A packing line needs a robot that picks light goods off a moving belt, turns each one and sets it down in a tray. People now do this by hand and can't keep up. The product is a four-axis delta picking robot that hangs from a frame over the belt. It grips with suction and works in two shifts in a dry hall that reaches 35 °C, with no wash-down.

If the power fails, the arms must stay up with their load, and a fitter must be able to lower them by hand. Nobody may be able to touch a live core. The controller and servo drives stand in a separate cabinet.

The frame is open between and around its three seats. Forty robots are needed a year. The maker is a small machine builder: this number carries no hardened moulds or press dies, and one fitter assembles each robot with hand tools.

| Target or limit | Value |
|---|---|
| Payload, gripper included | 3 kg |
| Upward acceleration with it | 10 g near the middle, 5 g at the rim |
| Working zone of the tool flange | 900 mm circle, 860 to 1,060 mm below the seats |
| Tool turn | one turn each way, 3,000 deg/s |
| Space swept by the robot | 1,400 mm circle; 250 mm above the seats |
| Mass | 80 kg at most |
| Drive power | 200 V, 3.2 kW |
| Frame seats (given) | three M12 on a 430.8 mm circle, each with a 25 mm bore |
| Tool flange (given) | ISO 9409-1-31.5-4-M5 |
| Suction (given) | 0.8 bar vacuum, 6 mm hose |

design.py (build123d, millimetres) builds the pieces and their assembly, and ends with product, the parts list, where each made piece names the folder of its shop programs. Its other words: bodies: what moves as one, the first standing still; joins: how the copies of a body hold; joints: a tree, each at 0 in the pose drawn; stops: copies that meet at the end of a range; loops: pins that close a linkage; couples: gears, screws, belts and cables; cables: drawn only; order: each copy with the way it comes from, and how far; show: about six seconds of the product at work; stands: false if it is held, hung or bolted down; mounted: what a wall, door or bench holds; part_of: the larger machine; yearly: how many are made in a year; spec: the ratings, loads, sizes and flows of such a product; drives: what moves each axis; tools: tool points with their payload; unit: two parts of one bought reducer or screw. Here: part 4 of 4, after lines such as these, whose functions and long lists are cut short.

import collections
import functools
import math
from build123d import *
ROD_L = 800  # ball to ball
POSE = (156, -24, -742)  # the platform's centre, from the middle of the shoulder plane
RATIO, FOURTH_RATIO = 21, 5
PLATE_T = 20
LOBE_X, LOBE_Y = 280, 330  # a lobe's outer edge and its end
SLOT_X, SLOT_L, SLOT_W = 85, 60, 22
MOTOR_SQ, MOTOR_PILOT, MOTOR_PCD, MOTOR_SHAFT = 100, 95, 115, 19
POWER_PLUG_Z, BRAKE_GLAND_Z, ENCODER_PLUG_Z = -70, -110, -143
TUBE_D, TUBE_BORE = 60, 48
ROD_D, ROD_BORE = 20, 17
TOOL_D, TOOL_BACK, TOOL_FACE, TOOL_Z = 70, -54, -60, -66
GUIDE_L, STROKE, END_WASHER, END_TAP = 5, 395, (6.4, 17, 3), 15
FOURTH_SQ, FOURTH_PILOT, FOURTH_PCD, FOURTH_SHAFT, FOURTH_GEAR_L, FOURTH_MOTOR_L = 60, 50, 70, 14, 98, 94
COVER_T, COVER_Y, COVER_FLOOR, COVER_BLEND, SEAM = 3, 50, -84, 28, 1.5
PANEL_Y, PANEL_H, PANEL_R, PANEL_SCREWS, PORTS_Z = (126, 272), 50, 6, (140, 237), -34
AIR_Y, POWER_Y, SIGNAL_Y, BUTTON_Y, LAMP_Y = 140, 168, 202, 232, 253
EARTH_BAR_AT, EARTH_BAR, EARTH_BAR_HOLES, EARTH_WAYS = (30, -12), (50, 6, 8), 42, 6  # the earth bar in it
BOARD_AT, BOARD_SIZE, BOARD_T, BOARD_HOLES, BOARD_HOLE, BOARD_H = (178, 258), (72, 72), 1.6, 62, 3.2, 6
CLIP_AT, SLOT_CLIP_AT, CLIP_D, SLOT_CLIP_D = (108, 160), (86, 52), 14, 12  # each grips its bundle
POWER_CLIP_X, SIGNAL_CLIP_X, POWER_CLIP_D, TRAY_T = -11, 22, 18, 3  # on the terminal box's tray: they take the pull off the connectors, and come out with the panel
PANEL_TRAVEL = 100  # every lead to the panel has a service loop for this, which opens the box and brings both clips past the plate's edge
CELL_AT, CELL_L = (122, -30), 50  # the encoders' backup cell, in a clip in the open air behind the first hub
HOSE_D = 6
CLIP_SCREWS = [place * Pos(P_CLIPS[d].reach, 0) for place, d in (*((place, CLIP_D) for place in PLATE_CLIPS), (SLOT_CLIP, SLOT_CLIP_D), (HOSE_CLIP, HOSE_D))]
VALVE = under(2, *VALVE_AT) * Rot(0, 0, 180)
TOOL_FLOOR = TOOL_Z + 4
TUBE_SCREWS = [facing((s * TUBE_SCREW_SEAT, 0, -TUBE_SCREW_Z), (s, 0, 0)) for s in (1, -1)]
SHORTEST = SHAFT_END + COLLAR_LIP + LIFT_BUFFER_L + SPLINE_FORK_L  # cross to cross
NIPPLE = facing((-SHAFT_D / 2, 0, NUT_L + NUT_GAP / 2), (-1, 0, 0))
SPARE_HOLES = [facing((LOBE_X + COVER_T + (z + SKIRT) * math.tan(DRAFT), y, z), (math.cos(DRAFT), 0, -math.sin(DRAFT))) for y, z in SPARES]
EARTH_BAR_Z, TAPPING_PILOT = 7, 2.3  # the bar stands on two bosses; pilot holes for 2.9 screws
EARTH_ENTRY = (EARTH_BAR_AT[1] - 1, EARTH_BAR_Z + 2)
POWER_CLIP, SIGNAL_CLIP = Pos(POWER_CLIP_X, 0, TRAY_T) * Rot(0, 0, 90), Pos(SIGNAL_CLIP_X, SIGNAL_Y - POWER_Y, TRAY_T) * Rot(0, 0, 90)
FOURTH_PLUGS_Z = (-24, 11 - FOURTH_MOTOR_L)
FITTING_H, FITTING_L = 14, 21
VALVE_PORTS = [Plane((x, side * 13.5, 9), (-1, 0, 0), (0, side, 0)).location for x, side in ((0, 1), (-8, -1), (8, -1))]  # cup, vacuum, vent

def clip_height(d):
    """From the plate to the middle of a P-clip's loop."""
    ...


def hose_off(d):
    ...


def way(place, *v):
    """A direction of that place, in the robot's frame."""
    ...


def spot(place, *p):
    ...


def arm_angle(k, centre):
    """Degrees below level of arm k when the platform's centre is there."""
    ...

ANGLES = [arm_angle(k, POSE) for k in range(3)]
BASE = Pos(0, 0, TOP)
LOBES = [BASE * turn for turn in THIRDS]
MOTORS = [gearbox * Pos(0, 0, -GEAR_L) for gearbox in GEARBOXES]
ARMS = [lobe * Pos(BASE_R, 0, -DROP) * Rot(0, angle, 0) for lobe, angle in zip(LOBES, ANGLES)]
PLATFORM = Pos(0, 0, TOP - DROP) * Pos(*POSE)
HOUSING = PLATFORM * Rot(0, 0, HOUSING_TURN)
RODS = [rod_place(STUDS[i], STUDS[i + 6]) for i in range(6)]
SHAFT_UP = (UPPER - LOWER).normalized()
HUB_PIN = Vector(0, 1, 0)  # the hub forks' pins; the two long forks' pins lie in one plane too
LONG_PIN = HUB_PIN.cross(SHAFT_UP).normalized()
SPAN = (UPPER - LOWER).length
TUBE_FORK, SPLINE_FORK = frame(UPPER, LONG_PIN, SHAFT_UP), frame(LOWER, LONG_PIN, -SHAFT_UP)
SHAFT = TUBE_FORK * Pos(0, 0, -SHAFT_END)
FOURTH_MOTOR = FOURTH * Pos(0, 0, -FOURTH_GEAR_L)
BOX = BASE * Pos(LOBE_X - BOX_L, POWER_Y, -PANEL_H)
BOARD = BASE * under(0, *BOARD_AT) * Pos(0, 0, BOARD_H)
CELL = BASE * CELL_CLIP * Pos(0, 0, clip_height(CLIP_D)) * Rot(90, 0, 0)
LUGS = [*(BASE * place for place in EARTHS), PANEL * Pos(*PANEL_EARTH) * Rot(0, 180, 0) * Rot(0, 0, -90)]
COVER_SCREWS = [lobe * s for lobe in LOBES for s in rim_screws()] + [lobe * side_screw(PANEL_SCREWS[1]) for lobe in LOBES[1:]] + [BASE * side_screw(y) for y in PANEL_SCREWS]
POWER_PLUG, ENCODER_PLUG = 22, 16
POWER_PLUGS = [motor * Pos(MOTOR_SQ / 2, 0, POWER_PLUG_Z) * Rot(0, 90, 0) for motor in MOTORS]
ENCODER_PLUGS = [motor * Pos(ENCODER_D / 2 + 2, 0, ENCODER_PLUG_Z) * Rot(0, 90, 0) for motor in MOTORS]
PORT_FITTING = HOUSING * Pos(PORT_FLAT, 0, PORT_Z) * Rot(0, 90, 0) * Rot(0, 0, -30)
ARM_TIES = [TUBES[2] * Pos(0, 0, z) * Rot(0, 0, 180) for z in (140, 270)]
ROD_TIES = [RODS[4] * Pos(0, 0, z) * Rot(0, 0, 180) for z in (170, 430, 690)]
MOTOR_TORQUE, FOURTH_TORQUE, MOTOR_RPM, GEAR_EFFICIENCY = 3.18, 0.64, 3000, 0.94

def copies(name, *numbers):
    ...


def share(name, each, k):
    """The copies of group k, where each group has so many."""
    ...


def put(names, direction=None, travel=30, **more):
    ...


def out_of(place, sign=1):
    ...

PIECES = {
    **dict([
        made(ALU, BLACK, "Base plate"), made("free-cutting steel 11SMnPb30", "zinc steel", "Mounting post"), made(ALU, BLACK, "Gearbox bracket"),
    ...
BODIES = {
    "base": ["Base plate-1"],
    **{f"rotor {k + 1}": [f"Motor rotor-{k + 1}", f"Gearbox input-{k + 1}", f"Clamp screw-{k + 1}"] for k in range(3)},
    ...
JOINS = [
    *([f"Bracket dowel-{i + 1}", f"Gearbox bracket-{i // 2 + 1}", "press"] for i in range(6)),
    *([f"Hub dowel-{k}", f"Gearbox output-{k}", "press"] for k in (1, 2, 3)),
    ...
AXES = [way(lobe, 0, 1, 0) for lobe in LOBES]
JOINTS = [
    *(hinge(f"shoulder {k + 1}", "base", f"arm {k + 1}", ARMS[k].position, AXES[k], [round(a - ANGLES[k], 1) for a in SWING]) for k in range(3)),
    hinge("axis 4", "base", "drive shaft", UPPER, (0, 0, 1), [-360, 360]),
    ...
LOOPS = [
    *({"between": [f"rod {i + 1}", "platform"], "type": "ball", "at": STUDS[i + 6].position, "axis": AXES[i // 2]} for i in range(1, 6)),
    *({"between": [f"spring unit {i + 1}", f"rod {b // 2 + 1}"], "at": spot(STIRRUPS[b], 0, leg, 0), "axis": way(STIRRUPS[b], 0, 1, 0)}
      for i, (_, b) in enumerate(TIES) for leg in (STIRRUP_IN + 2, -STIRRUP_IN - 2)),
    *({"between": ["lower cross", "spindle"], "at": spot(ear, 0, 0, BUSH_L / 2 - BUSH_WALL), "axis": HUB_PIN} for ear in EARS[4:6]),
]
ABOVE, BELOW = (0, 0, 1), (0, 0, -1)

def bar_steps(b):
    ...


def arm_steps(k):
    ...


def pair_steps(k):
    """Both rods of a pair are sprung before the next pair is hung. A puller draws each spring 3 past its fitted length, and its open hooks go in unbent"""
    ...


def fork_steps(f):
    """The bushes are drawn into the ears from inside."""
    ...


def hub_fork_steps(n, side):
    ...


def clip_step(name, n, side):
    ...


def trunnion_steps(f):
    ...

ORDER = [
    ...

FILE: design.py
    {"group": "panel", "steps": [put("Connector panel-1"), put(["Vacuum inlet-1", "Power connector-1", "Signal connector-1", "Brake release button-1", "Brake lamp-1", "Earth stud-1"], (1, 0, 0), 40),
                                 put(["Vacuum inlet nut-1", *copies("Connector nut", 1, 2), "Button nut-1", "Lamp nut-1"], (-1, 0, 0), 40),
                                 *(put(name, (-1, 0, 0), 15) for name in ("Earth lug-3", "Earth washer-3", "Earth nut-1")),
                                 put("@box", (-1, 0, 0)), put(copies("Box screw", 1, 2), (1, 0, 0), 20)]},
    put("@panel", (1, 0, 0), PANEL_TRAVEL + 10), put(copies("Cover screw", 15, 16), (1, 0, 0), 15),
    *(clip_step(name, n, BELOW) for name, n in (("Cable", 1), ("Cable", 2), ("Cable", 3), ("Slot", 1), ("Hose", 1))),
    put("Encoder cell-1", (0, -1, 0), 40), put(share("Clip screw", len(CLIP_SCREWS), 0), BELOW),
    put(share("Guard standoff", 3, 0), BELOW, 180), put("Cable guard-1", BELOW, 130), put(share("Guard screw", 3, 0), BELOW, 130),
    *(step for k in range(3) for step in arm_steps(k)),
    {"group": "spline", "steps": [put(["Spline shaft-1", *copies("Spline nut", 1, 2)]), *(put(f"{name}-1", SHAFT_UP, 50) for name in ("Drop buffer", "Shaft guide", "Guide washer", "Guide screw"))]},
    {"group": "slide", "steps": [
        put("Shaft tube-1"), put("@spline", -SHAFT_UP, 420), put(copies("Spline key", 1, 2), LONG_PIN, 10), put("Grease nipple-1", out_of(SHAFT * NIPPLE), 10),
        put("Collar-1", -SHAFT_UP, 200), put("Tube fork-1", SHAFT_UP, 60), *(put(f"Tube screw-{i + 1}", out_of(TUBE_FORK * place), 10) for i, place in enumerate(TUBE_SCREWS)),
        put("Lift buffer-1", -SHAFT_UP, 55), put("Spline fork-1", -SHAFT_UP, 45), put("Spline pin-1", LONG_PIN, 40),
        *fork_steps(1), *fork_steps(3), put("Cross-1", SHAFT_UP), *trunnion_steps(1), put("Cross-2", -SHAFT_UP), *trunnion_steps(3),
        *hub_fork_steps(1, ABOVE), *hub_fork_steps(2, BELOW)]},
    put("@slide", BELOW), put("Hub fork screw-1", HUB_PIN, 35),
    {"group": "tool spindle", "steps": [put("Spindle-1"), put(["Spindle bearing outer-1", "Spindle bearing inner-1"], ABOVE, 100)]},
    {"group": "carrier", "steps": [
        put("Spindle housing-1"), put("Vacuum seal-1", BELOW), put("Seal sleeve-1", ABOVE, 60), put("Vacuum seal-2", ABOVE), put(["Spindle bearing outer-2", "Spindle bearing inner-2"], ABOVE),
        put("Elbow fitting-1", out_of(PORT_FITTING), 15), put("Port plug-1", out_of(PORT_FITTING, -1), 15),
        put("@tool spindle", BELOW, 110), put("Lock nut-1", ABOVE, 40), put("Platform-1", ABOVE, 70), put("Bearing ring-1", ABOVE, 40), put(share("Ring screw", 6, 0), ABOVE, 45),
        *(step for b in (3, 4, 5) for step in bar_steps(b))]},
    put("@carrier", BELOW), put("Hub fork screw-2", HUB_PIN, 35),
    *(step for k in range(3) for step in pair_steps(k)),
    put(copies("Arm hose tie", 1, 2) + copies("Rod hose tie", 1, 2, 3), in_place="tied"),
    *(put(name, path=[(0, 0, -130), AXES[k] * 300]) for k, name in enumerate(("Panel cover-1", "Cover-1", "Cover-2"))),
    *(put(f"Cover screw-{i + 1}", out_of(place), 12) for i, place in enumerate(COVER_SCREWS[:14])),
    *(put(f"Hole plug-{i + 1}", out_of(place), 10) for i, place in enumerate(SPARE_HOLES)),
]


def move_to(x, y, z, turn, seconds):
    return {"move": {**{f"shoulder {k + 1}": round(arm_angle(k, (x, y, z)) - ANGLES[k], 1) for k in range(3)}, "axis 4": turn}, "seconds": seconds}


def visit(x, y, turn, seconds):
    """Over to a place on the belt, down to the item and up again."""
    belt, lift = POSE[2], 80
    return [move_to(x, y, belt + lift, turn, seconds), move_to(x, y, belt, turn, 0.3), move_to(x, y, belt + lift, turn, 0.3)]


def run(d, finish, *points):
    return {"d": d, "finish": finish, "through": list(points)}


def via(place, at, heading, body="base"):
    return [body, spot(place, *at), way(place, *heading).normalized()]


def round_centre(azimuth, radius, z, sense):
    """On the way round the fourth drive, between plate and guard; sense 1 is anticlockwise from above."""
    return via(BASE * Rot(0, 0, azimuth), (radius, 0, z), (0, sense, 0))


def to_first_lobe(k, clip_at, z, radius):
    """From motor k through its clip and round the centre to the mouth of the first lobe."""
    x, y = CLIP_AT
    clip = [via(LOBES[k], (x + clip_at[0], y + side, clip_at[1] - PLATE_T - clip_height(CLIP_D)), SOUTH) for side in (6, -6)]
    if k == 1:
        return [*clip, via(LOBES[k], (radius - 2, 90, z), SOUTH), round_centre(125, radius, z, -1)]
    return [*clip, via(BASE, (radius - 52, -125, z), (0.15, 1, 0)), round_centre(335, radius, z, 1), round_centre(15, radius, z, 1)]


def slot_clip(dx):
    return via(BASE, (SLOT_CLIP_AT[0] + dx, SLOT_CLIP_AT[1], -PLATE_T - clip_height(SLOT_CLIP_D)), NORTH)


def lug_end(i):
    return via(LUGS[i], (17, 0, 2.3), EAST)


def into(y, dy=0, dz=0, depth=24):
    """The back of a port in the panel."""
    return via(BASE, (LOBE_X + COVER_T - depth, y + dy, PORTS_Z + dz), (1, 0, 0))


def bundled(course, left, up):
    """One cable of a bundle, so far to the left of its course and so far above it."""
    return [via(BASE, Vector(at) + Vector(-heading[1], heading[0]).normalized() * left + (0, 0, up), heading) for at, heading in course]


def through_clip(clip, d, y, dy, dz):
    """Through the clip behind a connector and on into it, at one place in the bundle."""
    return [*(via(BOX * clip, (dy, end, clip_height(d) + dz), SOUTH) for end in (7, -7)), into(y, dy, dz)]


def to_power(side, up, joins=0):
    return [*bundled(POWER_LOOP[joins:], 4.2 * side, 4.2 * up), *through_clip(POWER_CLIP, POWER_CLIP_D, POWER_Y, 3.6 * side, 3.6 * up)]


def to_signal(side, up, joins=0):
    return [*bundled(SIGNAL_LOOP[joins:], 3.2 * side, 3.2 * up), *through_clip(SIGNAL_CLIP, CLIP_D, SIGNAL_Y, 2.8 * side, 2.8 * up)]


def beside_motor(y, to, depth):
    """The service loop of a lead from the board, which hangs between motor and cover and rises to the back of a port."""
    return [via(BASE, (248, y, -33), (1, 0, -0.1)), via(BASE, (264, y, -55), (0.1, 0, -1)), via(BASE, (265, y - 9, -100), SOUTH), via(BASE, (258, y - 18, -66), (-0.3, 0, 1)),
            via(BASE, (LOBE_X - depth - 6, to - 1, -44), (0, 0.1, 1)), into(to, depth=depth)]


def board_edge(x, y):
    """A plug on the board's edge, with its wires heading out."""
    out = Vector(x * (abs(x) == EDGE), y * (abs(y) == EDGE)) / EDGE
    return via(BOARD, Vector(x, y, BOARD_T + 3) - out * 4, out)


def backward(points):
    return [[body, at, -heading] for body, at, heading in points[::-1]]


def plug_end(place, d):
    return via(place, (0, -d, d), (0, -1, 0))


def gland(k):
    return via(MOTORS[k], (MOTOR_SQ / 2 + 4, 0, BRAKE_GLAND_Z), (1, 0, 0))


def fitting_end(place, body="base"):
    return via(place, (FITTING_L - 5, 0, FITTING_H), (1, 0, 0), body)


EDGE = BOARD_SIZE[0] / 2
# the board's plugs, in its own frame
BOARD_PLUGS = {"supply": (-12, -EDGE), "backup": (6, -EDGE), "cell": (21, -EDGE), "button": (-EDGE, -12), "lamp": (-EDGE, 12),
               "valve": (EDGE, -18), "brake 3": (EDGE, -6), "brake 2": (EDGE, 6), "brake 1": (EDGE, 18)}
PLUG = {name: board_edge(*at) for name, at in BOARD_PLUGS.items()}
ORANGE, GREEN, GREY, EARTH, RUBBER = "#d2691e plastic", "#2e7d32 plastic", "grey plastic", "#b5c400 plastic", "black rubber"
EAST, WEST, NORTH, SOUTH = (1, 0, 0), (-1, 0, 0), (0, 1, 0), (0, -1, 0)
# The service loops of the motor and encoder cables lie in the first lobe, under its mounting bolt.
POWER_LOOP = [((70, 150, -41), (-0.55, 1, -0.2)), ((55, 197, -46), NORTH), ((90, 232, -46), EAST), ((125, 201, -45), (0.3, -1, 0.05)), ((160, 170, -37), (1, -0.2, 0.2))]
SIGNAL_LOOP = [((50, 153, -46), (-0.5, 1, 0)), ((39, 197, -46), NORTH), ((90, 248, -46), EAST), ((145, 227, -46), (1, -0.6, 0.05)), ((193, 204, -38), (1, -0.15, 0.1))]

# The cabinet (controller, four servo drives, safety relay, 24 V supply, battery for the brakes' release) is left out: its leads end at the panel.
# Rails:
#   motor power, 200 V three-phase from each drive, which limits its current behind the cabinet's breaker, by the power connector's 12 pins: shoulders 5.7 A rated,
#     17 A peak, on 4 x 1.5 mm2; axis 4 1.6 A rated, 5 A peak, on 4 x 0.75 mm2. The cables are stripped inside the terminal box.
#   earth: the power connector's earth pin, the four motor cables' earth cores and a 2.5 mm2 lead to a screw in the plate each have a terminal on the earth bar;
#     a strap runs from a second screw to the panel's stud.
#   brake feed, 24 V, 1.05 A for three brakes of 0.35 A, through two contacts of the safety relay in series, the signal connector and a 2 A fuse on the brake board.
#     The stop button and door switches open these contacts and the drives' safe-torque-off inputs. A sense line and the lamp (15 mA) tell whether the brakes have voltage.
#   release feed, 24 V, 1.05 A, from the cabinet's supply or, when the power fails, its 1.2 Ah battery, to the release button; the cabinet's service key makes it live only while the drives are off. Their dynamic brakes then let the arms sink slowly.
#   24 V, 0.13 A from the cabinet's 5 A supply, by the signal connector and a 0.5 A fuse, for the vacuum valve, which follows the controller's output.
#   5 V, 0.2 A from each drive to its encoder, with its serial pair: 16 of the signal connector's 26 pins. The board takes six more.
#   3.6 V, 0.12 mA from the cell, through the board's resistor and diode, to an eight-way plug, in which each encoder cable's battery pair has its own two contacts.
#     This circuit floats: its return has a net of its own, which no coil current shares.
CABLES = [
    run(8, ORANGE, plug_end(POWER_PLUGS[0], POWER_PLUG), via(BASE, (100, 226, -62), (-1, -0.2, 0)), via(BASE, (70, 192, -63), SOUTH), via(BASE, (103, 160, -62), (1, 0, 0.1)), *to_power(-1, -1, 4)),
    run(8, ORANGE, plug_end(POWER_PLUGS[1], POWER_PLUG), *to_first_lobe(1, (-3, 0), -30, 96), via(BASE, (25, 84, -30), (1, -0.05, 0)), via(BASE, (70, 120, -33), (0.1, 1, -0.1)), *to_power(1, 1)),
    run(8, ORANGE, plug_end(POWER_PLUGS[2], POWER_PLUG), *to_first_lobe(2, (-3, 0), -30, 106), via(BASE, (99, 100, -30), (-0.3, 1, 0)), *to_power(-1, 1)),
    run(6, RUBBER, via(FOURTH_MOTOR, (FOURTH_SQ / 2 + 4, 0, FOURTH_PLUGS_Z[0] + 6), (0.1, 0, 1)), via(BASE, (52, -6, 95), (0.3, 0, -1)), via(BASE, (SLOT_X + 4, -8, 4), (0.15, 0.15, -1)),
        slot_clip(3), via(BASE, (84, 105, -39), (-0.25, 1, -0.2)), *to_power(1, -1)),
    run(6, GREEN, plug_end(ENCODER_PLUGS[0], ENCODER_PLUG), via(BASE, (116, 288, -68), (-1, -1, 0)), via(BASE, (74, 232, -74), (-0.1, -1, 0)), via(BASE, (98, 209, -73), (1, 0, 0.1)),
        via(BASE, (160, 206, -59), (1, -0.1, 0.4)), *to_signal(1, -1, 4)),
    run(6, GREEN, plug_end(ENCODER_PLUGS[1], ENCODER_PLUG), via(LOBES[1], (120, 235, -32), (-0.2, -1, 0.1)), *to_first_lobe(1, (4, 0), -42, 96), via(BASE, (12, 90, -42), EAST),
        via(BASE, (51, 123, -43), (0.1, 1, 0)), *to_signal(1, 1)),
    run(6, GREEN, plug_end(ENCODER_PLUGS[2], ENCODER_PLUG), via(LOBES[2], (120, 235, -32), (-0.2, -1, 0.1)), *to_first_lobe(2, (4, 0), -42, 104), via(BASE, (88, 95, -48), (-0.55, 1, 0)), *to_signal(-1, 1)),
    run(6, RUBBER, via(FOURTH_MOTOR, (FOURTH_SQ / 2 + 2, -4, FOURTH_PLUGS_Z[1] + 5), (0.3, -1, 0.6)), via(BASE, (25, 37, 160), (0, 0.05, -1)), via(BASE, (44, 34, 85), (0.5, -0.2, -1)),
        via(BASE, (SLOT_X - 4, 8, 4), (0.1, 0.15, -1)), slot_clip(-3), via(BASE, (68, 112, -54), (-0.35, 1, -0.1)), *to_signal(-1, -1)),
    run(4, GREY, gland(0), via(BASE, (120, 272, -75), ABOVE), *backward([PLUG["brake 1"]])),
    run(4, GREY, gland(1), via(LOBES[1], (114, 252, -68), (0, -0.6, 1)), via(LOBES[1], (118, 205, -36), SOUTH), *to_first_lobe(1, (1.7, -4.7), -52, 106), via(BASE, (8, 140, -34), (0.8, 1, 0.3)),
        via(BASE, (98, 250, -27), (1, 0.8, 0)), *backward([PLUG["brake 2"]])),
    run(4, GREY, gland(2), via(LOBES[2], (114, 252, -68), (0, -0.6, 1)), via(LOBES[2], (118, 205, -36), SOUTH), *to_first_lobe(2, (1.7, -4.7), -52, 108), via(BASE, (106, 115, -44), (0, 1, 0.3)),
        via(BASE, (106, 180, -29), NORTH), via(BASE, (110, 224, -29), (0.2, 1, 0)), *backward([PLUG["brake 3"]])),
    run(4, GREY, via(BASE * VALVE, (35.5, 31, 9), (-1, 0, 0)), via(LOBES[2], (170, 160, -48), (-1, -0.3, 0)), via(BASE, (44, -122, -62), (0.3, 1, 0)), round_centre(335, 110, -62, 1),
        round_centre(15, 112, -62, 1), via(BASE, (112, 115, -46), (0, 1, 0.35)), via(BASE, (113, 180, -29), NORTH), via(BASE, (117, 215, -29), (0.1, 1, 0)), *backward([PLUG["valve"]])),
    run(4.5, GREY, PLUG["supply"], via(BASE, (174, 210, -24), WEST), via(BASE, (148, 210, -23), WEST), via(BASE, (133, 195, -23), SOUTH), via(BASE, (150, 180, -23), (1, 0.1, 0)), via(BASE, (222, 191, -23), EAST), into(SIGNAL_Y, -7, 4)),
    run(2.5, GREY, via(CELL, (0, 0, -CELL_L / 2), BELOW), via(BASE, (120, 20, -23), NORTH), via(BASE, (121, 150, -22), NORTH), via(BASE, (122, 200, -22), (0.1, 1, 0)), via(BASE, (144, 215, -26), (1, 0, -0.3)), *backward([PLUG["cell"]])),
    run(3.5, GREY, PLUG["backup"], via(BASE, (158, 212, -33), WEST), via(BASE, (135, 211, -32), WEST), via(BASE, (119, 195, -29), SOUTH),
        via(BASE, (137, 180, -28), (1, 0.15, 0)), via(BASE, (222, 196, -23), EAST), into(SIGNAL_Y, -2, 7)),
    run(2.5, GREY, PLUG["button"], *beside_motor(244, BUTTON_Y, 33)),
    run(2.5, GREY, PLUG["lamp"], *beside_motor(270, LAMP_Y, 18)),
    run(3.5, EARTH, lug_end(0), via(BASE, (163, 131, -23), WEST), via(BASE, (148, 142, -33), (0, 1, -0.9)), via(BASE, (163, 154, -41), (1, 0.1, 0)), *(via(BOX, (x, *EARTH_ENTRY), EAST) for x in (-10, EARTH_BAR_AT[0] - EARTH_BAR[0] / 2))),
    run(3.5, EARTH, via(BOX, (EARTH_BAR_AT[0] + 8, EARTH_BAR_AT[1], EARTH_BAR_Z + EARTH_BAR[2] + 3), (1, 0.2, 0.5)), into(POWER_Y, -9, 3)),
    run(3.5, EARTH, lug_end(1), via(BASE, (268, 292, -47), BELOW), via(BASE, (266, 293, -100), BELOW), via(BASE, (268, 279, -114), SOUTH), via(BASE, (270, 265, -98), (0.05, 0, 1)), via(BASE, (273, 265, -62), (0.1, 0, 1)), *backward([lug_end(2)])),
    # vacuum: inlet to valve, then up through the plate, along the front arm and one of its rods to the spindle's rotary feed
    run(HOSE_D, RUBBER, *backward([into(AIR_Y, depth=14)]), via(BASE, (150, 142, -54), (-1, 0.1, -0.2)), via(BASE, (85, 184, -74), (-1, 0.3, 0)), via(BASE, (52, 150, -73), (0.15, -1, 0)), via(BASE, (88, 70, -73), (0.35, -1, 0)),
        round_centre(0, 98, -73, -1), round_centre(315, 98, -73, -1),
        via(LOBES[2], (92, 130, -66), NORTH), via(LOBES[2], (124, 200, -52), (0.5, 1, 0.3)), *backward([fitting_end(BASE * VALVE * VALVE_PORTS[1])])),
    run(HOSE_D, RUBBER, fitting_end(BASE * VALVE * VALVE_PORTS[0]), via(LOBES[2], (120, 152, -54), (-0.6, -1, -0.1)), via(LOBES[2], (100, 108, -46), (-0.4, -1, 0.5)),
        *(via(LOBES[2], (SLOT_CLIP_AT[0], y, -PLATE_T - clip_height(HOSE_D)), SOUTH) for y in (SLOT_CLIP_AT[1] + 8, SLOT_L / 2 - 4)), via(LOBES[2], (SLOT_X + 3, -4, 4), (0.25, -0.2, 1)),
        via(LOBES[2], (145, -45, 64), (1, -0.8, 0.5)), via(LOBES[2], (245, -125, 70), (1, -0.7, -0.4)), via(LOBES[2], (290, -139, -25), (0, 0.3, -1)), via(LOBES[2], (276, -70, -88), (0.1, 1, -0.3)),
        *(via(tie, (hose_off(TUBE_D), 0, 0), ABOVE, "arm 3") for tie in ARM_TIES), via(ARMS[2], (345, -20, 43), (1, -0.6, -0.05), "arm 3"), via(ARMS[2], (402, -92, -18), (-0.1, -0.1, -1), "arm 3"),
        *(via(tie, (hose_off(ROD_D), 0, 0), ABOVE, "rod 5") for tie in ROD_TIES), via(RODS[4], (-28, 0, ROD_L - 20), ABOVE, "rod 5"), via(HOUSING, (58, -42, -60), (-0.4, 1, 0), "platform"),
        *backward([fitting_end(PORT_FITTING, "platform")])),
]

product = {
    "name": "Four-axis delta robot",
    "yearly": 40,
    "pieces": PIECES,
    "bodies": BODIES,
    "joins": JOINS,
    "joints": JOINTS,
    "loops": LOOPS,
    "stops": [{"joint": "telescope", "at": SHORTEST - SPAN, "between": ["Lift buffer-1", "Collar-1"]},
              {"joint": "telescope", "at": SHORTEST + STROKE - SPAN, "between": ["Drop buffer-1", "Spline nut-2"]}],
    "couples": [*({"follows": f"motor {k}", "drive": f"shoulder {k}", "ratio": RATIO, "between": [f"Gearbox input-{k}", f"Gearbox output-{k}"], "unit": True} for k in (1, 2, 3)),
                {"follows": "motor 4", "drive": "axis 4", "ratio": FOURTH_RATIO, "between": ["Fourth gearbox input-1", "Fourth gearbox output-1"], "unit": True}],
    "drives": [*({"joint": f"shoulder {k}", "by": [f"Motor stator-{k}", f"Motor rotor-{k}"], "rated": round(MOTOR_TORQUE * RATIO * GEAR_EFFICIENCY),
                  "peak": round(3 * MOTOR_TORQUE * RATIO * GEAR_EFFICIENCY), "speed": round(6 * MOTOR_RPM / RATIO), "brake": True} for k in (1, 2, 3)),
               {"joint": "axis 4", "by": ["Fourth motor stator-1", "Fourth motor rotor-1"], "rated": round(FOURTH_TORQUE * FOURTH_RATIO * GEAR_EFFICIENCY),
                "peak": round(3 * FOURTH_TORQUE * FOURTH_RATIO * GEAR_EFFICIENCY), "speed": 3000}],
    "tools": [{"on": "Spindle-1", "at": spot(PLATFORM, 0, 0, TOOL_Z), "payload_kg": 3}],
    "cables": CABLES,
    "order": ORDER,
    "show": [*visit(320, -50, 0, 0.6), *visit(-370, 70, 200, 0.9), *visit(60, 330, -200, 0.8), *visit(0, -330, 90, 0.8), move_to(*POSE, 0, 0.6)],
    "stands": False,
    "mounted": copies("Mounting post", 1, 2, 3),
    "part_of": "picking cell",
    "spec": {"grams": 70000, "volts": 200, "watts": 3200, "mates": [["Spindle-1", "PCD 31.5"], ["Mounting post-1", "M12"]],
             # 3 kg lifted at 10 g, which the drives give near the centre line; with that load they give 7 g at a radius of 350 and 5 g at 500.
             "loads": [{"on": "Spindle-1", "newtons": 330, "way": BELOW}],
             "flows": [{"of": "air", "bar": 0.8, "in": spot(PLATFORM, 0, 0, TOOL_FLOOR + 1), "out": spot(PORT_FITTING, FITTING_L - 2, 0, FITTING_H), "bore": 3}]},
}
